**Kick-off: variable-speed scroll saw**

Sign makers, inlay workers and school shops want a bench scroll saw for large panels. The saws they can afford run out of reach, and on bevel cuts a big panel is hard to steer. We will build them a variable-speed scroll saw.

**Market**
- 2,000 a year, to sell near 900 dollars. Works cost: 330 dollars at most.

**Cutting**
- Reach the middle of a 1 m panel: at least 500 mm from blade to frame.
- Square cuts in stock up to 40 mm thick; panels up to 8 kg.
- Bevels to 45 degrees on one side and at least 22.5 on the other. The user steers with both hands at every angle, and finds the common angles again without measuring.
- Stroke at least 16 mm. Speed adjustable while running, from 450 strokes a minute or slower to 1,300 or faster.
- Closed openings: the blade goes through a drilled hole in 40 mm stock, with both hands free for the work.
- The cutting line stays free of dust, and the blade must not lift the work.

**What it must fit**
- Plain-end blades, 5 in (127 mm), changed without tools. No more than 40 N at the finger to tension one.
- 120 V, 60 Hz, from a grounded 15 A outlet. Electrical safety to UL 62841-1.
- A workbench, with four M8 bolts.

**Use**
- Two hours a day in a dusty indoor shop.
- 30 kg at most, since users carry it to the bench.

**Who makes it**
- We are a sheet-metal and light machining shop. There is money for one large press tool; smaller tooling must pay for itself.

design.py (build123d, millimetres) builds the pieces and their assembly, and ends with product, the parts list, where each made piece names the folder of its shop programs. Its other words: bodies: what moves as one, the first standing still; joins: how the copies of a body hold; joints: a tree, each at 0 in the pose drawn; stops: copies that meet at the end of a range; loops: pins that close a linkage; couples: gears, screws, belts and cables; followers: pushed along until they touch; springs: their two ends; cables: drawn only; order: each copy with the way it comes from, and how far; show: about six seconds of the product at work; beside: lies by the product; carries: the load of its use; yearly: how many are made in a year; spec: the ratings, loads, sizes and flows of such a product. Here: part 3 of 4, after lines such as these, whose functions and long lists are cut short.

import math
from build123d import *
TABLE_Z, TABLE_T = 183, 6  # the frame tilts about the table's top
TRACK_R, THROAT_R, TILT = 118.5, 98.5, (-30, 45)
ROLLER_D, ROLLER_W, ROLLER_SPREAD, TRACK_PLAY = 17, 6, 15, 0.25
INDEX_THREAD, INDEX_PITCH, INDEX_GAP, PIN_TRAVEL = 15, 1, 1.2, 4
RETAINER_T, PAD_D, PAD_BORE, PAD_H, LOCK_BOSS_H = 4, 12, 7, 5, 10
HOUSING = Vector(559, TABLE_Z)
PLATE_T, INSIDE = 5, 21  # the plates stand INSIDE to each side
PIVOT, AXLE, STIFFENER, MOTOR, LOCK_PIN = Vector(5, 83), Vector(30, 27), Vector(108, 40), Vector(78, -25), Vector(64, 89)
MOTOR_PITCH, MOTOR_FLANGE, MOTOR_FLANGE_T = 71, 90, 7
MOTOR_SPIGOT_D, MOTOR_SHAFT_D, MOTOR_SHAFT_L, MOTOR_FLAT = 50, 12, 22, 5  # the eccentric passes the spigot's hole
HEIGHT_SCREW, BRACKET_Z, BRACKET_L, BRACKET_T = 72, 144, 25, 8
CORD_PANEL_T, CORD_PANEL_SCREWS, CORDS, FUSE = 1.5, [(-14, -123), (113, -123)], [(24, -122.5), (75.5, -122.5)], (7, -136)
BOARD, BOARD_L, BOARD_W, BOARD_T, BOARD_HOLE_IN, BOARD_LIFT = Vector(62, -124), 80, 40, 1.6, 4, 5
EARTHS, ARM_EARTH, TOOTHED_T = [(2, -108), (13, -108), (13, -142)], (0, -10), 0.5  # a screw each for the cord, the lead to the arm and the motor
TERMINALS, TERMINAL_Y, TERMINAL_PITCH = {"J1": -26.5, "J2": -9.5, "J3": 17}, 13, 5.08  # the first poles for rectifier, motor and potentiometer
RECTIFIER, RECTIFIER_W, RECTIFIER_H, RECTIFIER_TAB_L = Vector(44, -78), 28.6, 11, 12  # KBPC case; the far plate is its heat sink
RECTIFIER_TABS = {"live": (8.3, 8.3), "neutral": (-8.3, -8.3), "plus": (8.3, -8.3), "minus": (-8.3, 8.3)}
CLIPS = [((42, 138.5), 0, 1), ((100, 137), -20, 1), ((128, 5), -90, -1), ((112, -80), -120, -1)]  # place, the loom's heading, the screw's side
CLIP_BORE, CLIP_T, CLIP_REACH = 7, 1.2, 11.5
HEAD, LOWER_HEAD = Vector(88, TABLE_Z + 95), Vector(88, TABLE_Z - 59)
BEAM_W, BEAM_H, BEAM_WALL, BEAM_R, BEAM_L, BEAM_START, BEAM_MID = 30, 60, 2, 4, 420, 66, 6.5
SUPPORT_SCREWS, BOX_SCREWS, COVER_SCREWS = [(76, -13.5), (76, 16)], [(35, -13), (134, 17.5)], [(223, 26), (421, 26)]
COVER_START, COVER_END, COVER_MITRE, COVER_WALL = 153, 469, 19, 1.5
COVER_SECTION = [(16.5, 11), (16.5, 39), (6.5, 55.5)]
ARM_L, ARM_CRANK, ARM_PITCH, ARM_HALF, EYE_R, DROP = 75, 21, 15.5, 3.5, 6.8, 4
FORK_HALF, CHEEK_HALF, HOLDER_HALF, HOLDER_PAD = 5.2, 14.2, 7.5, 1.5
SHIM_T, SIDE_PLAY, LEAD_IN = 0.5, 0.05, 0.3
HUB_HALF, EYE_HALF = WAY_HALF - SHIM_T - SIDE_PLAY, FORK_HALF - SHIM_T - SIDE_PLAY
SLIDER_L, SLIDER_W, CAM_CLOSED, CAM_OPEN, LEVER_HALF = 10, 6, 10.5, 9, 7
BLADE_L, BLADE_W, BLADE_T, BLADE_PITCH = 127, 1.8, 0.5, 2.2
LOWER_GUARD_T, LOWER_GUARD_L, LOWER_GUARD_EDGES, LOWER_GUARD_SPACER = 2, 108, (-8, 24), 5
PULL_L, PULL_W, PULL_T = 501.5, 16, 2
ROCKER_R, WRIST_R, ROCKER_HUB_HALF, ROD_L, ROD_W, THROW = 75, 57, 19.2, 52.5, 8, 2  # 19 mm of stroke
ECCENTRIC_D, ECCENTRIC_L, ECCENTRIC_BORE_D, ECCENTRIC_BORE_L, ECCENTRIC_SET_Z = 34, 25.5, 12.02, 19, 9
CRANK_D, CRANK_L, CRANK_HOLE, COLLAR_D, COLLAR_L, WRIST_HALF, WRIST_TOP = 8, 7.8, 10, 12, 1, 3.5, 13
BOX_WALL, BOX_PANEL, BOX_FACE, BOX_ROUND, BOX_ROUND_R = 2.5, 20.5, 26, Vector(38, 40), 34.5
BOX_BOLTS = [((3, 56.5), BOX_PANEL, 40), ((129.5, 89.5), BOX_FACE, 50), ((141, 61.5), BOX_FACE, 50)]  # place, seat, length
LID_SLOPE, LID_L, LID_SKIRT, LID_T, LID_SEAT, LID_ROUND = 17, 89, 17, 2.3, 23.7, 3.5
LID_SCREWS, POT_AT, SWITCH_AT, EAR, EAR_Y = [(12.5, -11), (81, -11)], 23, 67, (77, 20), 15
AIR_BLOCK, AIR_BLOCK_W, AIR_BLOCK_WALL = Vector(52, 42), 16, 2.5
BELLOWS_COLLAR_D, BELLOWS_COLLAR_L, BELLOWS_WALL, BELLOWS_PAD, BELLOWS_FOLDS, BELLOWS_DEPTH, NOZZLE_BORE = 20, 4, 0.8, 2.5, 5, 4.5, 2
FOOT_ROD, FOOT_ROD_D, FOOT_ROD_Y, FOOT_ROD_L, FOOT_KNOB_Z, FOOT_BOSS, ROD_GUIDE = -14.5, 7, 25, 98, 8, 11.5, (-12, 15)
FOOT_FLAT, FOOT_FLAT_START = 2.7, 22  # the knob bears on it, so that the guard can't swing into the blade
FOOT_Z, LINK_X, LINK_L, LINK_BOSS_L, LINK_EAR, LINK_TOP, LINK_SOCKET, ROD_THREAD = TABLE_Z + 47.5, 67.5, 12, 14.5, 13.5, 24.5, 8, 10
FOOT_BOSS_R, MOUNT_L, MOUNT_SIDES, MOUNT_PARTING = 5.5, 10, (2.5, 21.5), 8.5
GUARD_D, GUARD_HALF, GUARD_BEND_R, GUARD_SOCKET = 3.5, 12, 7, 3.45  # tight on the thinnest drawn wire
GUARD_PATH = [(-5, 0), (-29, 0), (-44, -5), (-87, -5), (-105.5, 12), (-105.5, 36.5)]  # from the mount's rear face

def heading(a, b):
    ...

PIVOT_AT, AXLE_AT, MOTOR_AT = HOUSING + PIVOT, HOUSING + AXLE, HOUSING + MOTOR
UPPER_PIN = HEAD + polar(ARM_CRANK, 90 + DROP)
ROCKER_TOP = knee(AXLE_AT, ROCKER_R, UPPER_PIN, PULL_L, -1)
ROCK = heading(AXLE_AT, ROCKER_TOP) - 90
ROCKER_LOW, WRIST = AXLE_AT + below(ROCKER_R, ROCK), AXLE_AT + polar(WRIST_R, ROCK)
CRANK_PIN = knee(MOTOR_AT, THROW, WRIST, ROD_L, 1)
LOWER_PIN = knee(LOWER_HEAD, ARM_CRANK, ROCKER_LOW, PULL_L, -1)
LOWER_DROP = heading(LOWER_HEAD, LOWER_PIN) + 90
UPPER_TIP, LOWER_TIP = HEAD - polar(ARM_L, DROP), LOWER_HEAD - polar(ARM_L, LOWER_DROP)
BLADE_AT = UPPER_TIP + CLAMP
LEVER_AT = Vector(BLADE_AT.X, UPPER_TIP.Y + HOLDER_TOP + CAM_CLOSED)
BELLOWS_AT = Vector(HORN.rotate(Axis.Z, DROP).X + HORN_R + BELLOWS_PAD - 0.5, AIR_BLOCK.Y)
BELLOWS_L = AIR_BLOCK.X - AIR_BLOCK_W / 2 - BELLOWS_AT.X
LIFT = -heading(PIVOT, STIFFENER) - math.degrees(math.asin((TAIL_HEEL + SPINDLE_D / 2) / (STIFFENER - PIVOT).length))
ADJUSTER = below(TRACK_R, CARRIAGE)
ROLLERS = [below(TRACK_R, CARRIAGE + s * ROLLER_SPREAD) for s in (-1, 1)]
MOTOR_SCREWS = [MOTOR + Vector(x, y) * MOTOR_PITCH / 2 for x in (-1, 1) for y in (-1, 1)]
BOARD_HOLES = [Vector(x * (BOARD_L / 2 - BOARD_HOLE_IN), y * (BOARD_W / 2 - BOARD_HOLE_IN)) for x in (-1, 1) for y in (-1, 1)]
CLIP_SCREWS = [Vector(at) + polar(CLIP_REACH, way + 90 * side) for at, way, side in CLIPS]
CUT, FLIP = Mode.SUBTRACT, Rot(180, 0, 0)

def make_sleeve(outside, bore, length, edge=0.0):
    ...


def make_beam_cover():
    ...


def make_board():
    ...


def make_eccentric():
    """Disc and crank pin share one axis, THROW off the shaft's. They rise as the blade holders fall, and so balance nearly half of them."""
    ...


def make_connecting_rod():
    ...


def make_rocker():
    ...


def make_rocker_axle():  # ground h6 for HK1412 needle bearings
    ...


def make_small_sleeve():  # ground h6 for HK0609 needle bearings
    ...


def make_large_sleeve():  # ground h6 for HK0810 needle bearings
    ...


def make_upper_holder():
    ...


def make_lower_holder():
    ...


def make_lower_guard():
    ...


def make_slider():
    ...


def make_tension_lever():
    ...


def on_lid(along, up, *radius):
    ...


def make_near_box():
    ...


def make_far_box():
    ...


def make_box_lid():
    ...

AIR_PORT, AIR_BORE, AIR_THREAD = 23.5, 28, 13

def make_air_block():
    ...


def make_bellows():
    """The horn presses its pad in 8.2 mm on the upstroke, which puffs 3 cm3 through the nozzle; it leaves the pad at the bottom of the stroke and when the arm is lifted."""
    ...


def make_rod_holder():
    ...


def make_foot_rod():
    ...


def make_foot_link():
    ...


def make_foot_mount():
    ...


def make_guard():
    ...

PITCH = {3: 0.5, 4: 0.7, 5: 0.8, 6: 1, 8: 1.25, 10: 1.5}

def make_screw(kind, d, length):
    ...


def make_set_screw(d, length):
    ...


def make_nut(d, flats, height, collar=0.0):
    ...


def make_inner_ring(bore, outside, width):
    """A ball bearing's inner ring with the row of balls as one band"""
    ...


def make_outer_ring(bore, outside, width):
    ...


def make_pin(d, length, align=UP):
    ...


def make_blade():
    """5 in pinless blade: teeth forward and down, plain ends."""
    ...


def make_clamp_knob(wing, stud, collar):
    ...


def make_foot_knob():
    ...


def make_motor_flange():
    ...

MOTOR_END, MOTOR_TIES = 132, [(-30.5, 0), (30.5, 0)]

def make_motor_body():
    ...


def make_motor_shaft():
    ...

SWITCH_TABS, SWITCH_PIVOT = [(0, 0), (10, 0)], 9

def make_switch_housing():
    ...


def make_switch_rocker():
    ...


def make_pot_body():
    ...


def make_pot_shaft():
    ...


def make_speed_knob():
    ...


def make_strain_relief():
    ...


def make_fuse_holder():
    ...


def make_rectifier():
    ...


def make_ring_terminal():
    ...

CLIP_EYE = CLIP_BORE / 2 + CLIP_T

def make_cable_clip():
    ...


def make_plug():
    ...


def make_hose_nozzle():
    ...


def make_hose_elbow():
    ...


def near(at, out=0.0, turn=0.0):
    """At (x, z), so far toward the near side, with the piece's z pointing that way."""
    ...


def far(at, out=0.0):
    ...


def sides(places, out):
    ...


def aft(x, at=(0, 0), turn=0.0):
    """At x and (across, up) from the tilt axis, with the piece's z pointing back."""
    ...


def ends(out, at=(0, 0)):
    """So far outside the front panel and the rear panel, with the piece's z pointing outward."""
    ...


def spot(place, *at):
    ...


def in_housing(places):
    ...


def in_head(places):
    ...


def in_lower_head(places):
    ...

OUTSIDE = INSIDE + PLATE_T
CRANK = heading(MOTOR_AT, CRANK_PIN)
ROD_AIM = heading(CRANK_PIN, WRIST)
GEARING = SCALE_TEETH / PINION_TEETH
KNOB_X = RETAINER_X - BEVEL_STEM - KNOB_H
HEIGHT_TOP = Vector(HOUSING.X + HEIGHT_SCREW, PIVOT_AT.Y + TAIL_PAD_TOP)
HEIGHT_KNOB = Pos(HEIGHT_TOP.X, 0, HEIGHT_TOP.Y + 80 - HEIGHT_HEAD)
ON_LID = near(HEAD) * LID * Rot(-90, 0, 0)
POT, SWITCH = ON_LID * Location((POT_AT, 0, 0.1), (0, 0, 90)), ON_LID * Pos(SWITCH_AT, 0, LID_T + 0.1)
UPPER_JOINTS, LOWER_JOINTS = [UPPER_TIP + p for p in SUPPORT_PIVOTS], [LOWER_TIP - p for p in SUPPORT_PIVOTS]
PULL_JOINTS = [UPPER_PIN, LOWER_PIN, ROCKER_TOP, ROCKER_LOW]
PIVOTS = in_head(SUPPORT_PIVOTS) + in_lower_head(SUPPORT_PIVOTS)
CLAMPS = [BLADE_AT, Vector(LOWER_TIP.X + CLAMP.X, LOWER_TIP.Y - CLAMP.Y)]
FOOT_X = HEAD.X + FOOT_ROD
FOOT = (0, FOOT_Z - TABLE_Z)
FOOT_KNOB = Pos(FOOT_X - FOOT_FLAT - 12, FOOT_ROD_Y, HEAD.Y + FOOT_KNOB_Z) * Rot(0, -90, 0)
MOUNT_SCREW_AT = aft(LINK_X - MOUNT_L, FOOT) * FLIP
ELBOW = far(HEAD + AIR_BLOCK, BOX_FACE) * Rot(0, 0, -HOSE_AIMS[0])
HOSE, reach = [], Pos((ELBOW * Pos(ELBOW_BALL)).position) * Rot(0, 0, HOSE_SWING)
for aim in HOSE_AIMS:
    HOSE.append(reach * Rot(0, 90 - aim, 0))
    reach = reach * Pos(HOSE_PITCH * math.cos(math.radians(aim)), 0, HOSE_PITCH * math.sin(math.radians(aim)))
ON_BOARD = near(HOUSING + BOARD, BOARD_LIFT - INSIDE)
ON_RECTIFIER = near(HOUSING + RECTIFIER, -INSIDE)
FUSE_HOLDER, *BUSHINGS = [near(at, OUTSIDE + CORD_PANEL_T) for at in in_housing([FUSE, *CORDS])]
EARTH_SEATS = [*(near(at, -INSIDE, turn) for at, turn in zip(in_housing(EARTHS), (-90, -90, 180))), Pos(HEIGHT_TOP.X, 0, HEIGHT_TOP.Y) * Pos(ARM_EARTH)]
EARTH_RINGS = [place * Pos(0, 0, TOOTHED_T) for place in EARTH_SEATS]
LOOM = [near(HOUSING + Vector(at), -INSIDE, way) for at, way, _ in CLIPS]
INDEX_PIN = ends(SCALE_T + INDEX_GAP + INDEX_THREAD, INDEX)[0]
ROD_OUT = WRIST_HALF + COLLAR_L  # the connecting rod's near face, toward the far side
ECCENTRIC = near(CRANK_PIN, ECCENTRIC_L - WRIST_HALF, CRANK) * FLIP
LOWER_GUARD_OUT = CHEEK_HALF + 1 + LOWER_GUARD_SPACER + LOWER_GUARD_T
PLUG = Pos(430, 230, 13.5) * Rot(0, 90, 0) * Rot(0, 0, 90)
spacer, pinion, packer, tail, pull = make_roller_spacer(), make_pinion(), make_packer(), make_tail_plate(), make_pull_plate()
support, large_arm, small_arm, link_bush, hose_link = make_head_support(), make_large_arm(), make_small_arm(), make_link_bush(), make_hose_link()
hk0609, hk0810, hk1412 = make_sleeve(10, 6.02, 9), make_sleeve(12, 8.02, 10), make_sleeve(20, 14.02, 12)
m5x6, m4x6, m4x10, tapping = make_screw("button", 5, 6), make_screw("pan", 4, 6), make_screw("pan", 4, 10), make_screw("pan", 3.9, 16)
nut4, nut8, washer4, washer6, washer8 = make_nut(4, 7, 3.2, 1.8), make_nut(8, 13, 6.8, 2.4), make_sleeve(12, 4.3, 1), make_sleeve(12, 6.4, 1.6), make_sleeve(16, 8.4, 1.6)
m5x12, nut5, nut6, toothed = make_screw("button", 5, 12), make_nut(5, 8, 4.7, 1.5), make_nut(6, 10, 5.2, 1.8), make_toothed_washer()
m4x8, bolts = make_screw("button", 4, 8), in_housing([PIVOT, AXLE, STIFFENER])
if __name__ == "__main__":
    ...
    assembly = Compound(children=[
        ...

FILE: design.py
        *[near(at, OUTSIDE + CORD_PANEL_T) * toothed for at in in_housing(CORD_PANEL_SCREWS)],  # Cord panel washer
        *[near(at, OUTSIDE + CORD_PANEL_T + TOOTHED_T) * m4x6 for at in in_housing(CORD_PANEL_SCREWS)],  # Cord panel screw
        *[place * make_strain_relief() for place in BUSHINGS],  # Strain relief
        FUSE_HOLDER * make_fuse_holder(),  # Fuse holder-1
        ON_RECTIFIER * make_rectifier(),  # Rectifier-1
        far(HOUSING + RECTIFIER, OUTSIDE) * make_screw("pan", 4, 25),  # Rectifier screw-1
        ON_RECTIFIER * Pos(0, 0, RECTIFIER_H) * make_sleeve(9, 4.3, 0.8),  # Rectifier washer-1
        ON_RECTIFIER * Pos(0, 0, RECTIFIER_H + 0.8) * nut4,  # Rectifier nut-1
        ON_BOARD * make_board(),  # Board-1

        *[ON_BOARD * Pos(at) * FLIP * make_sleeve(6, 3.2, BOARD_LIFT) for at in BOARD_HOLES],  # Board spacer
        *[ON_BOARD * Pos(at.X, at.Y, BOARD_T) * make_screw("pan", 3, 10) for at in BOARD_HOLES],  # Board screw
        *[place * toothed for place in EARTH_SEATS],  # Earth washer
        *[place * make_ring_terminal() for place in EARTH_RINGS],  # Earth terminal
        *[place * Pos(0, 0, 0.75) * m4x6 for place in EARTH_RINGS],  # Earth screw
        *[place * Rot(0, 0, 90 - 90 * side) * make_cable_clip() for place, (_, _, side) in zip(LOOM, CLIPS)],  # Cable clip
        *[near(at, 2 * CLIP_T - INSIDE) * m4x8 for at in in_housing(CLIP_SCREWS)],  # Clip screw
        PLUG * make_plug(),  # Plug-1
        near(MOTOR_AT, OUTSIDE) * make_motor_flange(),  # Motor flange-1
        near(MOTOR_AT, OUTSIDE) * make_motor_body(),  # Motor body-1
        *[near(MOTOR_AT + Vector(at), OUTSIDE + MOTOR_END - 2.5) * make_screw("pan", 3, 10) for at in MOTOR_TIES],  # Motor tie
        near(MOTOR_AT, OUTSIDE, CRANK) * make_motor_shaft(),  # Motor shaft-1
        *[near(at, OUTSIDE + MOTOR_FLANGE_T) * washer6 for at in in_housing(MOTOR_SCREWS)],  # Motor washer

        *[near(at, OUTSIDE + MOTOR_FLANGE_T + 1.6) * make_screw("cap", 6, 16) for at in in_housing(MOTOR_SCREWS)],  # Motor screw
        ECCENTRIC * make_eccentric(),  # Eccentric-1

        ECCENTRIC * Location((MOTOR_FLAT - THROW + 12, 0, ECCENTRIC_SET_Z), (0, 90, 0)) * make_set_screw(6, 12),  # Eccentric screw-1
        far(CRANK_PIN, ROD_OUT + ROD_W) * washer4,  # Crank washer-1
        far(CRANK_PIN, ROD_OUT + ROD_W + 1) * m4x8,  # Crank screw-1
        far(WRIST, WRIST_HALF) * make_sleeve(14, 8, COLLAR_L),  # Wrist shim-1
        far(WRIST, ROD_OUT + ROD_W) * make_screw("cap", 8, 25),  # Wrist screw-1
        *[far(at, ROD_OUT) * make_inner_ring(CRANK_D, 24, ROD_W) for at in (CRANK_PIN, WRIST)],  # Rod inner ring
        *[far(at, ROD_OUT) * make_outer_ring(CRANK_D, 24, ROD_W) for at in (CRANK_PIN, WRIST)],  # Rod outer ring
        near(CRANK_PIN, -ROD_OUT - ROD_W / 2, ROD_AIM) * make_connecting_rod(),  # Connecting rod-1
        near(AXLE_AT, 0, ROCK) * make_rocker(),  # Rocker-1
        far(AXLE_AT, -INSIDE) * make_rocker_axle(),  # Rocker axle-1
        *[place * hk1412 for place in sides([AXLE_AT], ROCKER_HUB_HALF - 12.3)],  # Rocker bearing
        *[place * make_sleeve(26, 14.2, 1.5) for place in sides([AXLE_AT], ROCKER_HUB_HALF)],  # Thrust washer
        *[near(a, out, heading(a, b)) * pull for a, b in ((UPPER_PIN, ROCKER_TOP), (LOWER_PIN, ROCKER_LOW)) for out in (FORK_HALF, -FORK_HALF - PULL_T)],  # Pull plate
        *[near(at, -4.5) * hk0609 for at in PULL_JOINTS + UPPER_JOINTS + LOWER_JOINTS],  # Link bearing
        *[near(at, -FORK_HALF) * link_bush for at in PULL_JOINTS + UPPER_JOINTS + LOWER_JOINTS],  # Link bush
        *[near(at, FORK_HALF + PULL_T) * make_screw("button", 4, 20) for at in PULL_JOINTS],  # Pull screw
        *[far(at, FORK_HALF + PULL_T) * nut4 for at in PULL_JOINTS],  # Pull nut
        *[place * support for place in (near(HEAD), far(LOWER_HEAD))],  # Head support
        *[place * make_sleeve(10, 5.3, 0.6) for place in sides(in_head(SUPPORT_SCREWS), BEAM_W / 2)],  # Support washer
        *[place * m5x6 for place in sides(in_head(SUPPORT_SCREWS), BEAM_W / 2 + 0.6) + sides(in_lower_head(SUPPORT_SCREWS), BEAM_W / 2)],  # Support screw
        *[place * large_arm for place in (near(HEAD, 0, DROP), near(LOWER_HEAD, 0, LOWER_DROP) * FLIP)],  # Large arm
        *[near(at, 0, drop) * small_arm for at, drop in zip(PIVOTS[1::2], (DROP, LOWER_DROP))],  # Small arm
        *[place * hk0810 for place in sides(PIVOTS[::2], HUB_HALF - 10.2)],  # Large pivot bearing
        *[place * hk0609 for place in sides(PIVOTS[1::2], HUB_HALF - 9.2)],  # Small pivot bearing
        *[place * make_sleeve(14, 8, SHIM_T) for place in sides(PIVOTS[::2], HUB_HALF)],  # Large pivot shim
        *[place * make_sleeve(12, 6, SHIM_T) for place in sides(PIVOTS[1::2], HUB_HALF)],  # Small pivot shim
        *[place * make_sleeve(12, 6, SHIM_T) for place in sides(UPPER_JOINTS + LOWER_JOINTS, EYE_HALF)],  # Eye shim
        *[near(at, -CHEEK_HALF) * make_large_sleeve() for at in PIVOTS[::2]],  # Large sleeve
        *[near(at, -CHEEK_HALF) * make_small_sleeve() for at in PIVOTS[1::2]],  # Small sleeve
        *[place * washer4 for place in [near(at, CHEEK_HALF) for at in PIVOTS] + [far(at, CHEEK_HALF) for at in PIVOTS[2:]]],  # Pivot washer
        *[near(at, CHEEK_HALF + 1) * make_screw("cap", 4, 50) for at in PIVOTS[:2]],  # Upper pivot screw
        *[near(at, CHEEK_HALF + 1) * make_screw("cap", 4, 45) for at in PIVOTS[2:]],  # Lower pivot screw
        *[far(at, CHEEK_HALF + 1) * make_sleeve(8, 4.3, LOWER_GUARD_SPACER) for at in PIVOTS[2:]],  # Guard spacer
        near(LOWER_HEAD, -LOWER_GUARD_OUT) * make_lower_guard(),  # Lower guard-1
        *[far(at, out) * nut4 for at, out in zip(PIVOTS, [FOOT_ROD_Y + 2] * 2 + [LOWER_GUARD_OUT] * 2)],  # Pivot nut
        near(UPPER_TIP) * make_upper_holder(),  # Upper holder-1
        far(LOWER_TIP) * make_lower_holder(),  # Lower holder-1
        *[place * washer4 for place in sides(UPPER_JOINTS + LOWER_JOINTS, HOLDER_HALF)],  # Holder washer
        *[near(at, HOLDER_HALF + 1) * make_screw("cap", 4, 25) for at in UPPER_JOINTS + LOWER_JOINTS],  # Holder screw
        *[far(at, HOLDER_HALF + 1) * nut4 for at in UPPER_JOINTS + LOWER_JOINTS],  # Holder nut
        aft(BLADE_AT.X, (0, UPPER_TIP.Y - TABLE_Z)) * make_slider(),  # Slider-1
        near(LEVER_AT) * make_tension_lever(),  # Tension lever-1
        near(LEVER_AT, -6) * make_sleeve(3, 1.8, 12),  # Lever pin-1
        near(CLAMPS[0], BLADE_T / 2 + 12) * make_clamp_knob(18, 12, 3),  # Upper clamp knob-1
        near(CLAMPS[1], BLADE_T / 2 + 10) * make_clamp_knob(14, 10, 1.5),  # Lower clamp knob-1
        *[far(at, BLADE_T / 2 + 8) * make_set_screw(5, 8) for at in CLAMPS],  # Anvil screw
        near(BLADE_AT + Vector(0, 3.5)) * make_blade(),  # Blade-1
        near(HEAD) * make_beam_cover(),  # Beam cover-1
        *[place * m4x6 for place in sides(in_head(COVER_SCREWS), COVER_SECTION[0][0])],  # Cover screw
        near(HEAD) * make_near_box(),  # Near box-1
        far(HEAD) * make_far_box(),  # Far box-1
        *[place * m4x10 for place in sides(in_head(BOX_SCREWS), BOX_PANEL)],  # Box screw
        far(HEAD + Vector(BOX_BOLTS[0][0]), BOX_PANEL) * make_screw("pan", 4, 40),  # Nose bolt-1
        *[far(HEAD + Vector(at), seat) * make_screw("cap", 4, length) for at, seat, length in BOX_BOLTS[1:]],  # Box bolt
        *[near(HEAD + Vector(at), length - seat - 3.5) * make_nut(4, 7, 3.2) for at, seat, length in BOX_BOLTS],  # Box nut
        ON_LID * make_box_lid(),  # Box lid-1
        *[place * make_screw("pan", 3.5, 9.5) for place in sides(in_head([on_lid(*at) for at in LID_SCREWS]), LID_SEAT + LID_T + 0.03)],  # Lid screw
        SWITCH * make_switch_housing(),  # Switch housing-1
        SWITCH * Location((0, 0, SWITCH_PIVOT), (0, -8, 0)) * make_switch_rocker(),  # Switch rocker-1
        POT * make_pot_body(),  # Potentiometer body-1
        POT * make_pot_shaft(),  # Potentiometer shaft-1
        POT * Pos(0, 0, LID_T) * make_nut(7, 10, 2.5),  # Potentiometer nut-1
        POT * Pos(0, 0, 3) * make_speed_knob(),  # Speed knob-1
        POT * Pos(0, 0, 23.8) * make_pin(17, 0.4),  # Speed knob cap-1
        far(HEAD + AIR_BLOCK, BOX_FACE - BOX_WALL) * make_air_block(),  # Air block-1
        near(HEAD + BELLOWS_AT) * Rot(0, 90, 0) * make_bellows(),  # Bellows-1
        ELBOW * make_hose_elbow(),  # Hose elbow-1
        *[place * hose_link for place in HOSE[:-1]],  # Hose link
        HOSE[-1] * make_hose_nozzle(),  # Hose nozzle-1
        near(HEAD, -FOOT_ROD_Y) * make_rod_holder(),  # Rod holder-1
        FOOT_KNOB * make_foot_knob(),  # Foot knob-1
        Pos(FOOT_X, FOOT_ROD_Y, FOOT_Z + LINK_TOP - LINK_SOCKET) * make_foot_rod(),  # Foot rod-1
        aft(FOOT_X, FOOT) * make_foot_link(),  # Foot link-1
        Pos(FOOT_X, FOOT_ROD_Y, FOOT_Z + LINK_EAR) * FLIP * make_screw("cap", 4, 10),  # Link screw-1
        aft(LINK_X - MOUNT_PARTING, FOOT) * Rot(0, 180, 0) * make_foot_mount(),  # Foot mount-1
        MOUNT_SCREW_AT * make_screw("cap", 5, 20),  # Mount screw-1
        Pos(LINK_X, 0, FOOT_Z) * make_guard(),  # Guard-1
    ])


def copies(name, *numbers):
    return [f"{name}-{k}" for k in numbers or (1,)]


def every(name, count):
    return copies(name, *range(1, count + 1))


def made(material, finish, *names, **more):
    return {name: {"folder": name.lower().replace(" ", "_"), "material": material, "finish": finish, **more} for name in names}


def bought(kind, material, finish, *names, **more):
    return {name: {"bought": kind, "material": material, "finish": finish, **more} for name in names}


def thread(male, d, start, end, pitch=None, at=(0, 0)):
    return [{"male": male, "d": d, "pitch": pitch or PITCH[d], "from": [*at, start], "to": [*at, end]}]


def hinge(name, on, at, **more):
    return {"name": name, "type": "hinge", "on": on, "moves": name, "at": spot(near(at)), "axis": [0, 1, 0], **more}


def joint(name, kind, on, place, **more):
    """A joint about or along the z of that place."""
    return {"name": name, "type": kind, "on": on, "moves": name, "at": spot(place), "axis": list(Plane(place).z_dir), **more}


def screw(name, on, place, d, length):
    """A hand screw that leaves its thread after so much length."""
    return joint(name, "screw", on, place, pitch=PITCH[d], range=[0, round(360 * length / PITCH[d])], comes_out=True)


def put(names, way=None, travel=40, **more):
    return {"put": names, "from": list(way), "travel": travel, **more} if way else {"put": names, **more}


def both_sides(name, first, last, travel=40):
    """Copies that alternate between the near and the far side."""
    return [put(copies(name, *range(first + k, last + 1, 2)), way, travel) for k, way in enumerate((NEAR, FAR))]


def both_ends(name, count, travel=40, inside=False):
    """Copies that alternate between the front and the rear."""
    return [put(copies(name, *range(1 + k, count + 1, 2)), way, travel) for k, way in enumerate((BACK, FRONT) if inside else (FRONT, BACK))]


def head_group(k, holder):
    """A support with its arms and holder; k is 1 for the upper head and 2 for the lower."""
    pair, pins, inward = (2 * k - 1, 2 * k), (3 + 2 * k, 4 + 2 * k), 2 * k - 3
    arm = lambda size, links, shim: {"group": f"{size} arm {k}", "steps": [
        put(copies(f"{size} arm", k)), *both_sides(f"{size} pivot bearing", *pair), put(copies("Link bearing", *links), NEAR), put(copies("Link bush", *links), NEAR),
        *both_sides(f"{size} pivot shim", *pair), *both_sides("Eye shim", shim, shim + 1)]}  # grease keeps the shims on
    return [
        arm("Large", (k, pins[0]), 4 * k - 3), arm("Small", pins[1:], 4 * k - 1),
        put(copies("Head support", k), path=[[-24, 0, 0], [0, 0, 70 * inward]]), *(both_sides("Support washer", 1, 4) if k == 1 else []), *both_sides("Support screw", 4 * k - 3, 4 * k),
        put([f"@Large arm {k}"], path=[[0, 0, 11.5 * inward], [-40, 0, 0]]), put([f"@Small arm {k}"], path=[[-14, 0, 0], [0, 0, 30 * inward]]),
        put(copies("Large sleeve", k) + copies("Small sleeve", k), NEAR), put(copies("Pivot washer", *pair), NEAR),
        put(copies("Pull screw", k), NEAR), put(copies("Pull nut", k), FAR), put([holder], FRONT),
        *both_sides("Holder washer", 4 * k - 3, 4 * k), put(copies("Holder screw", *pair), NEAR), put(copies("Holder nut", *pair), FAR),
    ]


def wire(finish, *through, d=2):
    return {"d": d, "finish": finish, "through": [list(p) for p in through]}


def along_arm(dx, dy):
    """From the switch box through the beam cover, and by the clips round the height screw and behind the crank; dx and dy place a wire in the loom."""
    cover = [("arm", [HEAD.X + x, 8 - dy, HEAD.Y + 43 + dx], BACK) for x in (COVER_START - 20, COVER_END)]
    clips = [("frame", spot(place, 0, dx, CLIP_EYE + dy), list(Plane(place).x_dir)) for place in LOOM]
    return [*cover, *clips[:2], ("frame", spot(near(HOUSING, dy - 6), 126 + dx, 90), BELOW), *clips[2:]]


def to_board(terminal, pin):
    return ("frame", spot(ON_BOARD, TERMINALS[terminal] + pin * TERMINAL_PITCH, TERMINAL_Y, BOARD_T), FAR)


def to_rectifier(tab):
    return ("frame", spot(ON_RECTIFIER, *RECTIFIER_TABS[tab], RECTIFIER_H + RECTIFIER_TAB_L - 1), FAR)


def from_bushing(k, x, y):
    return ("frame", spot(BUSHINGS[k], x, y, -11), FAR)


NEAR, FAR, FRONT, BACK, ABOVE, BELOW = [0, -1, 0], [0, 1, 0], [-1, 0, 0], [1, 0, 0], [0, 0, 1], [0, 0, -1]
GREY, BLACK, PLASTIC, ZINC, CAST = "#6c6c6c paint", "black paint", "black plastic", "zinc steel", "aluminium"
STEEL, TURNED, HARD = "mild steel S235", "free-cutting steel 11SMnPb30", "bearing steel 100Cr6"
MOTOR_NAME = "permanent-magnet DC motor 90 V 100 W, 1600 rpm, flange 90, spigot 50, shaft 12, with self-holding thermal cut-out and earthed 3-core cord"
HOSE_NAME, INDEX_NAME = "jointed air hose 1/4 in, acetal, with nozzle and M10 elbow", "index plunger M8x1, pin 4, travel 4, with rest position"
SWITCH_NAME, POT_NAME = "dust-proof snap-in rocker switch, single pole, 16 A 250 V", "panel potentiometer 10k linear, 16 mm, insulated for 250 V, with nylon M7 bush and flatted nylon shaft"
STANDARD = {
    "Table screw": "ISO10642 M6x16", "Table nut": "ISO7040 M6", "Side screw": "ISO7380 M5x12", "Side nut": "ISO7040 M5",
    "Scale screw": "ISO7380 M5x12", "Scale nut": "ISO7040 M5", "Support screw": "ISO7380 M5x6", "Packer screw": "ISO7045 M4x10",
    "Roller screw": "ISO7380 M6x35", "Roller washer": "ISO7089 M6", "Roller nut": "ISO7040 M6", "Pointer screw": "ISO7045 M4x6", "Tension rod": "ROD M8x535",
    "Housing bolt": "ISO4017 M8x65", "Housing washer": "ISO7089 M8", "Housing nut": "ISO7040 M8", "Height bolt": "ISO4017 M8x80", "Insert screw": "TAPPING 3.9x16",
    "Cord panel screw": "ISO7045 M4x6", "Board screw": "ISO7045 M3x10", "Earth screw": "ISO7045 M4x6", "Motor tie": "ISO7045 M3x10", "Motor washer": "ISO7089 M6", "Motor screw": "ISO4762 M6x16",
    "Eccentric screw": "ISO4026 M6x12", "Crank screw": "ISO7380 M4x8", "Wrist screw": "ISO4762 M8x25", "Pull screw": "ISO7380 M4x20", "Pull nut": "ISO10511 M4", "Upper pivot screw": "ISO4762 M4x50",
    "Lower pivot screw": "ISO4762 M4x45", "Pivot nut": "ISO10511 M4", "Holder screw": "ISO4762 M4x25", "Holder nut": "ISO10511 M4", "Anvil screw": "ISO4026 M5x8",
    "Cover screw": "ISO7045 M4x6", "Box screw": "ISO7045 M4x10", "Nose bolt": "ISO7045 M4x40", "Box bolt": "ISO4762 M4x50", "Box nut": "ISO4032 M4",
    "Lid screw": "TAPPING 3.5x9.5", "Link screw": "ISO4762 M4x10", "Index nut": "ISO4035 M8x1", "Service screw": "ISO7045 M4x6", "Clip screw": "ISO7380 M4x8",
    "Rectifier screw": "ISO7045 M4x25", "Rectifier washer": "ISO7089 M4", "Rectifier nut": "ISO10511 M4",
}
HOSE_PARTS = ["Hose elbow-1", *every("Hose link", len(HOSE) - 1), "Hose nozzle-1"]
LID_UP = list(Plane(ON_LID).z_dir)
FOOT_TRAVEL = [TABLE_Z + GUARD_D / 2 - FOOT_Z - GUARD_PATH[2][1], HEAD.Y + ROD_GUIDE[0] - FOOT_Z - LINK_TOP]
FOOT_SWIVEL = 56  # until the guard meets the blade; it keeps the foot flat on the work at any tilt
LOOSENED = {"upper clamp": 180, "tension lever": -90, "ring pin": PIN_TRAVEL}
UNLOCKED = {"bevel lock": 360, "index pin": PIN_TRAVEL}

product = {
    "name": "Variable-speed scroll saw",
    "yearly": 2000,
    "pieces": {
        **made("steel DC01", GREY, "End panel"),
        **made(STEEL, GREY, "Table", "Side plate", "Lower beam", "Guide plate", "Back pad", "Guide tube", "Packer", "Near plate", "Far plate", "Front plate", "Tension bracket", "Cord panel", "Service cover"),

        **made(STEEL, BLACK, "Upper beam", "Tail plate", "Tail pad", "Lower guard"),
        **made(STEEL, ZINC, "Scale", "Retainer", "Bearing retainer", "Lock pad", "Pointer", "Adjusting rod", "Pull plate"),
        **made("spring steel", ZINC, "Guard"),
        **made(STEEL, ZINC, "Lock boss", threads=thread(False, 8, 0, LOCK_BOSS_H)),
        **made(TURNED, ZINC, "Roller spacer", "Pinion", "Stiffener", "Eccentric", "Foot rod"),
        **made(HARD, "bright steel", "Spindle", "Rocker axle", "Link bush", "Small sleeve", "Large sleeve"),

        **made("aluminium A380", CAST, "Connecting rod", "Rocker", "Head support", "Large arm", "Small arm", "Upper holder", "Lower holder", "Rod holder", "Foot link", "Foot mount"),
        **made("sintered stainless steel", "stainless steel", "Slider"),
        **made("ABS V0", PLASTIC, "Top insert", "Rear insert", "Near box", "Far box", "Box lid", "Beam cover", "Air block"),
        **made("PA6-GF30", PLASTIC, "Bevel knob", "Height knob", "Tension lever"),
        **made("rubber NBR", "black rubber", "Bellows"),
        **made("FR4", "green", "Board"),
        **{name: {"bought": kind, "finish": ZINC} for name, kind in STANDARD.items()},
        "Mount screw": {"bought": "ISO4762 M5x20", "finish": "blackened steel"},
        **bought("ball bearing 606-2Z, 6 x 17 x 6", HARD, "bright steel", "Roller inner ring", "Roller outer ring"),
        **bought("ball bearing 628-2Z, 8 x 24 x 8", HARD, "bright steel", "Rod inner ring", "Rod outer ring"),
        **bought("drawn cup needle bearing HK0609, 6 x 10 x 9", HARD, "bright steel", "Link bearing", "Small pivot bearing"),
        **bought("drawn cup needle bearing HK0810, 8 x 12 x 10", HARD, "bright steel", "Large pivot bearing"),
        **bought("drawn cup needle bearing HK1412, 14 x 20 x 12", HARD, "bright steel", "Rocker bearing"),
        **bought("PTFE-faced steel thrust washer 14 x 26 x 1.5", "steel", "bright steel", "Thrust washer"),
        **bought("disc spring DIN 2093 A, 16 x 8.2 x 0.9, 1010 N", "spring steel 51CrV4", "blackened steel", "Disc spring"),
        **bought("large or penny washer ISO7093 M4, 12 x 1, zinc steel", "mild steel", ZINC, "Pivot washer", "Holder washer", "Crank washer"),
        **bought("large or penny washer ISO7093 M8, 24 x 2, zinc steel", "mild steel", ZINC, "Lock washer"),
        **bought("shim ring 12 x 18 x 1, steel, DIN 988", "steel", "bright steel", "Pivot shim"),
        **bought("shim ring 8 x 14 x 1, steel, DIN 988", "steel", "bright steel", "Wrist shim"),
        **bought("shim ring 8 x 14 x 0.5, steel, DIN 988", "steel", "bright steel", "Large pivot shim"),
        **bought("shim ring 6 x 12 x 0.5, steel, DIN 988", "steel", "bright steel", "Small pivot shim", "Eye shim"),  # they keep the castings from rubbing on each other
        **bought("toothed lock washer M4, 8 x 0.5, DIN 6797", "spring steel", ZINC, "Earth washer", "Cord panel washer", "Service washer"),
        **bought("toothed lock washer M5, 10 x 0.6, DIN 6797", "spring steel", ZINC, "Support washer"),  # they earth the upper head through the beam's coat
        **bought("slotted spring pin ISO 8752 3 x 12, heavy duty, 6.32 kN", "spring steel", "bright steel", "Lever pin", flexible=True),
        **bought("tapped clamping lever M8, lever 25 mm, nylon", "pa6", PLASTIC, "Lock handle", threads=thread(False, 8, 0, 14)),
        **bought("wing knob 25 with 3 mm collar and M5 x 12 steel stud", "steel", PLASTIC, "Upper clamp knob", grams=4, threads=thread(True, 5, 0, -12)),  # the collar keeps its wings outside the raised guard
        **bought("wing knob 20 with M5 x 10 steel stud", "steel", PLASTIC, "Lower clamp knob", grams=3, threads=thread(True, 5, 0, -10)),  # clears the table at full tilt
        **bought("three-lobe knob 28 with collar and M5 x 12 steel stud", "steel", PLASTIC, "Foot knob", grams=10, threads=thread(True, 5, 0, -12)),
        **bought("ring-pull index plunger M8, pin 4, travel 4", "steel", ZINC, "Ring pin body", threads=thread(True, 8, 0, -PLATE_T)),
        **bought("ring-pull index plunger M8, pin 4, travel 4", "steel", ZINC, "Ring pin plunger", "Pull ring"),
        **bought(INDEX_NAME, "steel", ZINC, "Index pin body", grams=6, threads=thread(True, 8, -1, -INDEX_THREAD, INDEX_PITCH)),
        **bought(INDEX_NAME, "steel", PLASTIC, "Index pin plunger", grams=6),
        **bought("pinless scroll saw blade 5 in (127 mm), 11.5 tpi", "spring steel", "bright steel", "Blade"),
        **bought(MOTOR_NAME, "steel", BLACK, "Motor body", grams=1900, threads=[t for at in MOTOR_TIES for t in thread(False, 3, MOTOR_END - 2.5, MOTOR_END - 16, at=at)]),
        **bought(MOTOR_NAME, "aluminium", CAST, "Motor flange"),
        **bought(MOTOR_NAME, "steel", ZINC, "Motor shaft"),
        **bought(HOSE_NAME, "acetal", PLASTIC, "Hose link", "Hose nozzle"),
        **bought(HOSE_NAME, "acetal", PLASTIC, "Hose elbow", threads=thread(True, 10, 0, -AIR_THREAD)),
        **bought(SWITCH_NAME, "pa66", PLASTIC, "Switch housing", "Switch rocker"),
        **bought(POT_NAME, "pa66", PLASTIC, "Potentiometer body", grams=4, threads=thread(True, 7, 1, 7, 0.75)),
        **bought(POT_NAME, "pa66", PLASTIC, "Potentiometer shaft"),
        **bought(POT_NAME, "pa66", PLASTIC, "Potentiometer nut", threads=thread(False, 7, 0, 2.5, 0.75)),
        **bought("control knob for shaft 6 mm D, 21 x 21, skirt 30, with metal cap", "abs", PLASTIC, "Speed knob"),
        **bought("control knob for shaft 6 mm D, 21 x 21, skirt 30, with metal cap", "aluminium", CAST, "Speed knob cap"),
        **bought("strain relief bushing, hole 14 x 12.6, round cord 8", "pa6", PLASTIC, "Strain relief"),
        **bought("snap-in panel fuse holder, hole 12.2, with 5 x 20 fuse T 2 A 250 V", "pa66", PLASTIC, "Fuse holder"),
        **bought("bridge rectifier module KBPC1506, 600 V 15 A, moulded plastic case, 6.3 mm tab terminals", "PBT-GF30", PLASTIC, "Rectifier", grams=20),
        **bought("screwed nylon P-clip for a 7 mm loom, M4", "pa6", PLASTIC, "Cable clip"),
        **bought("aluminium round spacer M4 x 5, plain, outside 8", "aluminium", CAST, "Guard spacer"),
        **bought("round spacer M3 x 5, bore 3.2, outside 6, nylon", "pa6", "white plastic", "Board spacer"),
        **bought("insulated ring terminal for an M4 stud and 1 mm2 wire", "copper, tinned", "tin", "Earth terminal"),
        **bought("moulded earthed mains plug NEMA 5-15P, 125 V 10 A, on a 3-core cord", "pvc", PLASTIC, "Plug", grams=27),
    },
    "bodies": {
        "base": ["Table-1"],
        "frame": ["Lower beam-1", *every("Guide plate", 3), "Guide tube-1", *every("Packer", 2), *every("Packer screw", 2), "Near plate-1", "Far plate-1", "Front plate-1", "Tension bracket-1",
                  *every("Retainer", 2), "Bearing retainer-1", *every("Lock pad", 8), *every("Back pad", 8), *[c for name in ("spacer", "inner ring", "washer", "screw", "nut") for c in every(f"Roller {name}", 4)],
                  "Pointer-1", "Pointer screw-1", "Index pin body-1", "Index nut-1", "Lock boss-1", "Spindle-1", *every("Pivot shim", 2), "Disc spring-1", "Stiffener-1",
                  "Service cover-1", *every("Service washer", 2), *every("Service screw", 2), *every("Cable clip", 4), *every("Clip screw", 4), "Lower guard-1", *every("Guard spacer", 2),
                  *[c for name in ("bolt", "washer", "nut") for c in every(f"Housing {name}", 3)], "Ring pin body-1", "Top insert-1", "Rear insert-1", *every("Insert screw", 9),
                  "Cord panel-1", *every("Cord panel screw", 2), *every("Strain relief", 2), "Fuse holder-1", "Board-1", *every("Board spacer", 4), *every("Board screw", 4),
                  "Rectifier-1", "Rectifier screw-1", "Rectifier washer-1", "Rectifier nut-1", *every("Cord panel washer", 2), *[c for name in ("washer", "terminal", "screw") for c in every(f"Earth {name}", 3)],
                  "Motor flange-1", "Motor body-1", *every("Motor tie", 2), *every("Motor washer", 4), *every("Motor screw", 4), "Rocker axle-1",
                  "Head support-2", *copies("Support screw", 5, 6, 7, 8), "Large sleeve-2", "Small sleeve-2", *copies("Pivot washer", 3, 4, 5, 6), *every("Lower pivot screw", 2), *copies("Pivot nut", 3, 4)],
        **{f"roller {k}": copies("Roller outer ring", k) for k in (1, 2, 3, 4)},
        "bevel knob": ["Bevel knob-1", "Adjusting rod-1", *every("Pinion", 2)],
        "bevel lock": ["Lock handle-1", "Tension rod-1", "Lock washer-1"],
        "index pin": ["Index pin plunger-1"],
        "height knob": ["Height knob-1", "Height bolt-1"],
        "ring pin": ["Ring pin plunger-1", "Pull ring-1"],
        "arm": ["Upper beam-1", *every("Tail plate", 2), "Tail pad-1", "Earth washer-4", "Earth terminal-4", "Earth screw-4",
                "Head support-1", *every("Support washer", 4), *every("Support screw", 4), "Large sleeve-1", "Small sleeve-1", *every("Pivot washer", 2), *every("Upper pivot screw", 2),
                *every("Pivot nut", 2), "Beam cover-1", *every("Cover screw", 4), "Near box-1", "Far box-1", *every("Box screw", 4), "Nose bolt-1", *every("Box bolt", 2), *every("Box nut", 3), "Box lid-1",
                *every("Lid screw", 4), "Switch housing-1", "Potentiometer body-1", "Potentiometer nut-1", "Air block-1", "Bellows-1", *HOSE_PARTS, "Rod holder-1"],
        "motor": ["Motor shaft-1", "Eccentric-1", "Eccentric screw-1", "Crank screw-1", "Crank washer-1", "Rod inner ring-1"],
        "rod": ["Connecting rod-1", *every("Rod outer ring", 2)],
        "rocker": ["Rocker-1", *every("Rocker bearing", 2), *every("Thrust washer", 2), "Wrist screw-1", "Wrist shim-1", "Rod inner ring-2", *copies("Link bearing", 3, 4)],
        **{f"{head} pull": [*copies("Pull plate", 2 * k - 1, 2 * k), *[c for name in ("Link bush", "Pull screw", "Pull nut") for c in copies(name, k, k + 2)]] for k, head in ((1, "upper"), (2, "lower"))},
        **{f"{head} {size.lower()} arm": [f"{size} arm-{k}", *[c for name in ("bearing", "shim") for c in copies(f"{size} pivot {name}", 2 * k - 1, 2 * k)], *copies("Link bearing", *links), *copies("Eye shim", shim, shim + 1)]
           for k, head in ((1, "upper"), (2, "lower")) for size, links, shim in (("Large", (k, 3 + 2 * k), 4 * k - 3), ("Small", (4 + 2 * k,), 4 * k - 1))},
        "upper holder": ["Upper holder-1", *copies("Link bush", 5, 6), *every("Holder washer", 4), *every("Holder screw", 2), *every("Holder nut", 2)],
        "lower holder": ["Lower holder-1", *copies("Link bush", 7, 8), *copies("Holder washer", 5, 6, 7, 8), *copies("Holder screw", 3, 4), *copies("Holder nut", 3, 4), "Anvil screw-2",
                         "Blade-1"],
        "lower clamp": ["Lower clamp knob-1"],
        "slider": ["Slider-1", "Lever pin-1", "Anvil screw-1"],
        "tension lever": ["Tension lever-1"],
        "upper clamp": ["Upper clamp knob-1"],
        "foot": ["Foot rod-1", "Foot link-1", "Link screw-1"],
        "foot swivel": ["Foot mount-1", "Guard-1"],
        "mount screw": ["Mount screw-1"],
        "foot knob": ["Foot knob-1"],
        "switch": ["Switch rocker-1"],
        "speed": ["Potentiometer shaft-1", "Speed knob-1", "Speed knob cap-1"],
    },
    "joins": [
        # MIG fillet welds in a jig; the lock pads and back pads are projection welded
        *[[a, b, "weld"] for a, others in (("Lower beam-1", [*copies("Guide plate", 2, 3), *every("Packer", 2), "Front plate-1"]), ("Guide tube-1", every("Guide plate", 3)),
                                           ("Near plate-1", ["Packer-1", "Front plate-1", "Tension bracket-1"]), ("Far plate-1", ["Packer-2", "Front plate-1", "Tension bracket-1"]),
                                           ("Upper beam-1", every("Tail plate", 2)), ("Tail pad-1", every("Tail plate", 2)),
                                           ("Guide plate-1", every("Back pad", 4)), ("Guide plate-3", copies("Back pad", 5, 6, 7, 8)),
                                           ("Retainer-1", every("Lock pad", 4)), ("Retainer-2", [*copies("Lock pad", 5, 6, 7, 8), "Lock boss-1"])) for b in others],
        *[[a, b, "press"] for a, others in (("Rocker-1", [*every("Rocker bearing", 2), *copies("Link bearing", 3, 4)]),
                                            *((f"Large arm-{k}", [*copies("Large pivot bearing", 2 * k - 1, 2 * k), *copies("Link bearing", k, 3 + 2 * k)]) for k in (1, 2)),
                                            *((f"Small arm-{k}", [*copies("Small pivot bearing", 2 * k - 1, 2 * k), *copies("Link bearing", 4 + 2 * k)]) for k in (1, 2)),
                                            ("Slider-1", ["Lever pin-1"]), ("Foot link-1", ["Foot rod-1"]), ("Foot mount-1", ["Guard-1"]), ("Potentiometer shaft-1", ["Speed knob-1"])) for b in others],
        # Retaining compound in the seats; thread locker on the screws of the drive, heads, motor and board, and in the lock handle, but not on the upper head's far screws, which earth it
        *[[a, b, "glue"] for a, others in (("Connecting rod-1", every("Rod outer ring", 2)), ("Eccentric-1", ["Motor shaft-1", "Eccentric screw-1", "Crank screw-1"]), ("Rocker-1", ["Wrist screw-1"]),
                                           ("Slider-1", ["Anvil screw-1"]), ("Lower holder-1", ["Anvil screw-2"]),
                                           ("Head support-1", copies("Support screw", 1, 3)), ("Head support-2", copies("Support screw", 5, 6, 7, 8)),
                                           ("Near plate-1", every("Motor screw", 4)), ("Far plate-1", every("Board screw", 4)), ("Lock handle-1", ["Tension rod-1"])) for b in others],
        *[["Cord panel-1", b, "snap"] for b in (*every("Strain relief", 2), "Fuse holder-1")], ["Box lid-1", "Switch housing-1", "snap"],
        ["Height knob-1", "Height bolt-1", "overmould"], ["Air block-1", "Bellows-1", "glue"],  # cyanoacrylate
        *[[a, b, "snap"] for a, b in zip(HOSE_PARTS, HOSE_PARTS[1:])],
    ],
    "joints": [
        joint("frame", "hinge", "base", aft(0), range=list(TILT), after=UNLOCKED, holds_by=["Lock pad-1", "Scale-1"]),
        *[joint(f"roller {2 * k + end + 1}", "hinge", "frame", ends(2 - ROLLER_W / 2, at)[end]) for k, at in enumerate(ROLLERS) for end in (0, 1)],
        joint("bevel knob", "hinge", "frame", aft(0, ADJUSTER), range=[-angle * GEARING for angle in TILT[::-1]], after=UNLOCKED, holds_by=["Bevel knob-1", "Retainer-1"]),  # the lock presses it, and with it every pad
        screw("bevel lock", "frame", aft(KNOB_X, ADJUSTER) * FLIP, 8, LOCK_BOSS_H + 1),
        joint("index pin", "slide", "frame", INDEX_PIN, range=[0, PIN_TRAVEL]),
        screw("height knob", "frame", HEIGHT_KNOB, 8, TABLE_Z + BRACKET_Z + BRACKET_T - HEIGHT_TOP.Y),
        hinge("arm", "frame", PIVOT_AT, range=[0, LIFT], after=LOOSENED, holds_by=["Ring pin plunger-1", "Tail plate-1"]),
        joint("ring pin", "slide", "frame", near(HOUSING + LOCK_PIN, OUTSIDE), range=[0, PIN_TRAVEL]),
        hinge("motor", "frame", MOTOR_AT, after={"arm": 0}), hinge("rod", "motor", CRANK_PIN), hinge("rocker", "frame", AXLE_AT),
        hinge("upper pull", "rocker", ROCKER_TOP), hinge("lower pull", "rocker", ROCKER_LOW),
        hinge("upper large arm", "arm", PIVOTS[0]), hinge("upper small arm", "arm", PIVOTS[1]), hinge("upper holder", "upper large arm", UPPER_TIP),
        hinge("lower large arm", "frame", PIVOTS[2]), hinge("lower small arm", "frame", PIVOTS[3]), hinge("lower holder", "lower large arm", LOWER_TIP),
        joint("slider", "slide", "upper holder", Pos(spot(near(LEVER_AT))), range=[CAM_OPEN - CAM_CLOSED, 1]),
        hinge("tension lever", "slider", LEVER_AT, range=[-90, 0], after={"upper clamp": 180}, holds_by=["Tension lever-1", "Upper holder-1"]),
        screw("upper clamp", "slider", near(CLAMPS[0]), 5, HOLDER_HALF), screw("lower clamp", "lower holder", near(CLAMPS[1]), 5, HOLDER_HALF),
        joint("foot", "slide", "arm", Pos(FOOT_X, FOOT_ROD_Y, HEAD.Y), range=FOOT_TRAVEL, after={"foot knob": 180}, holds_by=["Foot knob-1", "Foot rod-1"]),
        screw("foot knob", "arm", FOOT_KNOB, 5, FOOT_BOSS - FOOT_FLAT),
        joint("foot swivel", "hinge", "foot", aft(LINK_X, FOOT), range=[-FOOT_SWIVEL, FOOT_SWIVEL], after={"mount screw": 180}, holds_by=["Mount screw-1", "Foot mount-1"]),
        screw("mount screw", "foot", MOUNT_SCREW_AT, 5, 20 - MOUNT_L),
        joint("switch", "hinge", "arm", SWITCH * Location((0, 0, SWITCH_PIVOT), (-90, 0, 0)), range=[0, 16]),
        joint("speed", "hinge", "arm", POT * FLIP, range=[0, 300]),
    ],
    "loops": [{"between": pair, "at": spot(near(at)), "axis": [0, 1, 0]} for pair, at in (
        (["rod", "rocker"], WRIST), (["upper pull", "upper large arm"], UPPER_PIN), (["lower pull", "lower large arm"], LOWER_PIN),
        (["upper holder", "upper small arm"], UPPER_JOINTS[1]), (["lower holder", "lower small arm"], LOWER_JOINTS[1]))],
    "couples": [{"follows": "frame", "drive": "bevel knob", "ratio": -1 / GEARING, "between": ["Scale-1", "Pinion-1"]}],
    "followers": [{"joint": "slider", "between": ["Tension lever-1", "Upper holder-1"], "toward": -1}],
    "stops": [{"joint": "frame", "at": TILT[0], "between": ["Roller outer ring-1", "End panel-1"]}, {"joint": "frame", "at": TILT[1], "between": ["Roller outer ring-3", "End panel-1"]},
              {"joint": "arm", "at": 0, "between": ["Tail pad-1", "Height bolt-1"]}, {"joint": "arm", "at": LIFT, "between": ["Tail plate-1", "Stiffener-1"]},
              {"joint": "foot", "at": FOOT_TRAVEL[0], "between": ["Guard-1", "Table-1"]}, {"joint": "foot", "at": FOOT_TRAVEL[1], "between": ["Foot link-1", "Rod holder-1"]}],
    "springs": [{"copy": "Bellows-1", "from": ["upper large arm", spot(near(HEAD + BELLOWS_AT), -BELLOWS_PAD, 0)],
                 "to": ["arm", spot(near(HEAD + BELLOWS_AT), BELLOWS_L + BELLOWS_COLLAR_L, 0)]}],
    "cables": [
        wire("black rubber", ("base", spot(PLUG, 0, 0, 46), BACK), ("base", [690, 80, 5], [0.3, -1, 0]), ("frame", [650, -55, 35], [-0.5, -1, 0.35]), ("frame", [616, -108, 57], [-1, 0, 0.3]),
             ("frame", [591, -68, 61], [-0.35, 1, 0]), ("frame", spot(BUSHINGS[0], 0, 0, 7), FAR), from_bushing(0, 0, 0), d=7.8),
        wire("black plastic", from_bushing(0, -1.5, -1), ("frame", spot(FUSE_HOLDER, 0, 0, -32), NEAR)),
        wire("black plastic", ("arm", spot(SWITCH, *SWITCH_TABS[0], -25), BELOW), *along_arm(-1, 1.8), ("frame", [HOUSING.X + 30, 0, TABLE_Z - 100], FRONT), ("frame", spot(FUSE_HOLDER, 0, 4, -32), NEAR)),
        wire("black plastic", ("arm", spot(SWITCH, *SWITCH_TABS[1], -25), BELOW), *along_arm(1, 1.8), to_rectifier("live")),
        wire("white plastic", from_bushing(0, 1.5, -1), to_rectifier("neutral")),
        *[wire(finish, (*to_rectifier(tab)[:2], NEAR), to_board("J1", k)) for k, (tab, finish) in enumerate((("minus", "black plastic"), ("plus", "red plastic")))],
        wire("green plastic", from_bushing(0, 0, 1.5), ("frame", spot(EARTH_RINGS[0], 17, 0, 2.15), ABOVE)),
        wire("green plastic", ("arm", spot(EARTH_RINGS[3], 17, 0, 2.15), BACK), *along_arm(0, -2)[4:], ("frame", [HOUSING.X + 30, 8, TABLE_Z - 96], FRONT), ("frame", spot(EARTH_RINGS[1], 17, 0, 2.15), ABOVE)),
        wire("green plastic", from_bushing(1, 0, 2), ("frame", [HOUSING.X + 20, -10, TABLE_Z - 145], FRONT), ("frame", spot(EARTH_RINGS[2], 17, 0, 2.15), BACK)),
        *[wire("blue plastic", ("arm", spot(POT, 5 * k - 5, -16.5, -3.55), BACK), *along_arm(2 * k - 2, 0), to_board("J3", k)) for k in range(3)],  # the clockwise lug goes to ground, the board's fast end
        wire("black plastic", *along_arm(0, 0), d=CLIP_BORE),  # the loom's glass-braid sleeve
        *[wire(finish, from_bushing(1, 3 * k - 1.5, 0), to_board("J2", k)) for k, finish in enumerate(("red plastic", "black plastic"))],
        wire("black rubber", ("frame", spot(BUSHINGS[1], 0, 0, -11), NEAR), ("frame", spot(BUSHINGS[1], 0, 0, 7), NEAR), ("frame", [657, -100, 54], [0.55, -1, 0.2]),
             ("frame", [683, -139, 96], [0, -0.2, 1]), ("frame", [667, -143, 137], [-0.7, 0, 1]), d=7.8),
    ],
    "order": [
        put(["Lower beam-1"]), put(copies("Guide plate", 2, 3), BELOW), put(["Guide tube-1"], FRONT, 450), put(["Guide plate-1"], FRONT),
        put(every("Back pad", 4), FRONT), put(copies("Back pad", 5, 6, 7, 8), BACK), *both_sides("Packer", 1, 2),
        put(["Far plate-1"], FAR), put(["Front plate-1", "Tension bracket-1"], NEAR, 60), put(["Near plate-1"], NEAR), *both_sides("Packer screw", 1, 2),

        {"group": "rod", "steps": [put(["Connecting rod-1"]), *[put([f"Rod inner ring-{k}", f"Rod outer ring-{k}"], FAR) for k in (1, 2)]]},
        {"group": "drive", "steps": [
            put(["Rocker-1"]), *both_sides("Rocker bearing", 1, 2), *both_sides("Thrust washer", 1, 2), put(copies("Link bearing", 3, 4), NEAR), put(copies("Link bush", 3, 4), NEAR), *both_sides("Pull plate", 1, 4),
            put(copies("Pull screw", 3, 4), NEAR), put(copies("Pull nut", 3, 4), FAR), put(["Wrist shim-1"], FAR), put(["@rod"], FAR), put(["Wrist screw-1"], FAR)]},

        put(["@drive"], BACK, 700), put(["Rocker axle-1"], FAR, 60),
        {"group": "arm", "steps": [put(["Upper beam-1"]), put(["Tail plate-1"], NEAR), put(["Tail pad-1"], FAR), put(["Tail plate-2"], FAR), put(["Pivot shim-1"], NEAR),
                                   *[put([f"Earth {name}-4"], ABOVE) for name in ("washer", "terminal", "screw")]]},
        put(["@arm"], FRONT, 700), put(["Pivot shim-2"], FAR), put(["Spindle-1"], FAR, 60), put(["Disc spring-1"], FAR), put(["Stiffener-1"], BACK, 60),
        put(every("Housing bolt", 3), FAR, 80), put(every("Housing washer", 3), NEAR), put(every("Housing nut", 3), NEAR),
        {"group": "motor", "steps": [put(["Motor flange-1", "Motor body-1", "Motor shaft-1"]), put(every("Motor tie", 2), NEAR), put(["Eccentric-1"], FAR), put(["Eccentric screw-1"], Plane(ECCENTRIC).x_dir, 20)]},
        put(["@motor"], NEAR, 60), put(every("Motor washer", 4), NEAR), put(every("Motor screw", 4), NEAR), put(["Crank washer-1"], FAR), put(["Crank screw-1"], FAR),
        put(["Service cover-1"], FAR), put(every("Service washer", 2), FAR), put(every("Service screw", 2), FAR),
        *head_group(2, "Lower holder-1"), put(copies("Pivot washer", 5, 6), FAR), put(every("Lower pivot screw", 2), NEAR, 60),
        *head_group(1, "Upper holder-1"), put(["Rod holder-1"], FAR), put(every("Upper pivot screw", 2), NEAR, 60), put(every("Pivot nut", 2), FAR),
        put(["Slider-1"], BELOW), put(["Tension lever-1"], ABOVE), put(["Lever pin-1"], NEAR), put(every("Anvil screw", 2), FAR),
        put(every("Guard spacer", 2), FAR), put(["Lower guard-1"], FAR, 60), put(copies("Pivot nut", 3, 4), FAR),
        put(["Rectifier-1"], BACK, 130), put(["Rectifier screw-1"], FAR), *[put([f"Rectifier {name}-1"], path=[[0, -14, 0], [130, 0, 0]]) for name in ("washer", "nut")],
        *[step for pair, way in (((1, 2), [0, 0, 50]), ((3, 4), [70, 0, 0])) for step in (put(copies("Cable clip", *pair), path=[way]), put(copies("Clip screw", *pair), path=[[0, -15, 0], way]))],
        put(["Rear insert-1"], BACK, 220), put(["Top insert-1"], ABOVE, 90), *both_sides("Insert screw", 1, 6), put(copies("Insert screw", 7, 8), FAR),
        {"group": "height knob", "steps": [put(["Height bolt-1"]), put(["Height knob-1"], ABOVE)]}, put(["@height knob"], ABOVE, 60), put(["Ring pin body-1", "Ring pin plunger-1", "Pull ring-1"], NEAR),
        *[put(every(f"Earth {name}", 3), NEAR, 60) for name in ("washer", "terminal", "screw")], put(every("Board spacer", 4), NEAR, 60), put(["Board-1"], NEAR, 60), put(every("Board screw", 4), NEAR, 60),
        {"group": "cord panel", "steps": [put(["Cord panel-1"]), put([*every("Strain relief", 2), "Fuse holder-1"], NEAR)]},  # wired before it shuts the window
        put(["@cord panel"], NEAR), put(every("Cord panel washer", 2), NEAR), put([*every("Cord panel screw", 2), "Insert screw-9"], NEAR),
        put(["Beam cover-1"], path=[[-30, 0, 0], [0, 0, 60]]), *both_sides("Cover screw", 1, 4),
        {"group": "blower", "steps": [put(["Far box-1"]), put(["Air block-1"], NEAR), put(["Hose elbow-1"], FAR)]},
        put(["@blower"], FAR), put(["Bellows-1"], NEAR),  # squeezed in between the horn and the air block
        put(["Near box-1"], NEAR), put(every("Box nut", 3), NEAR), put(["Nose bolt-1", *every("Box bolt", 2)], FAR, 60), *both_sides("Box screw", 1, 4),
        {"group": "lid", "steps": [put(["Box lid-1"]), put(["Switch housing-1", "Switch rocker-1"], LID_UP), put(["Potentiometer body-1", "Potentiometer shaft-1"], [-v for v in LID_UP]), put(["Potentiometer nut-1"], LID_UP), put(["Speed knob-1", "Speed knob cap-1"], LID_UP)]},
        put(["@lid"], LID_UP), *both_sides("Lid screw", 1, 4),
        {"group": "foot", "steps": [put(["Foot mount-1"]), put(["Guard-1"], FRONT), put(["Foot link-1"], BACK), put(["Mount screw-1"], FRONT, 25)]},
        put(["Foot rod-1"], ABOVE, 60), put(["@foot"], BELOW, 12), put(["Link screw-1"], BELOW, 15), put(["Foot knob-1"], FRONT, 15),
        *[put([part], Plane(place).z_dir, 10) for part, place in zip(HOSE_PARTS[1:], HOSE)],
        *[{"group": f"end {k}", "steps": [put([f"End panel-{k}"]), put([f"Scale-{k}"], way), put(copies("Scale screw", *four), way), put(copies("Scale nut", *four), inner)]}
          for k, four, way, inner in ((1, range(1, 5), FRONT, BACK), (2, range(5, 9), BACK, FRONT))],
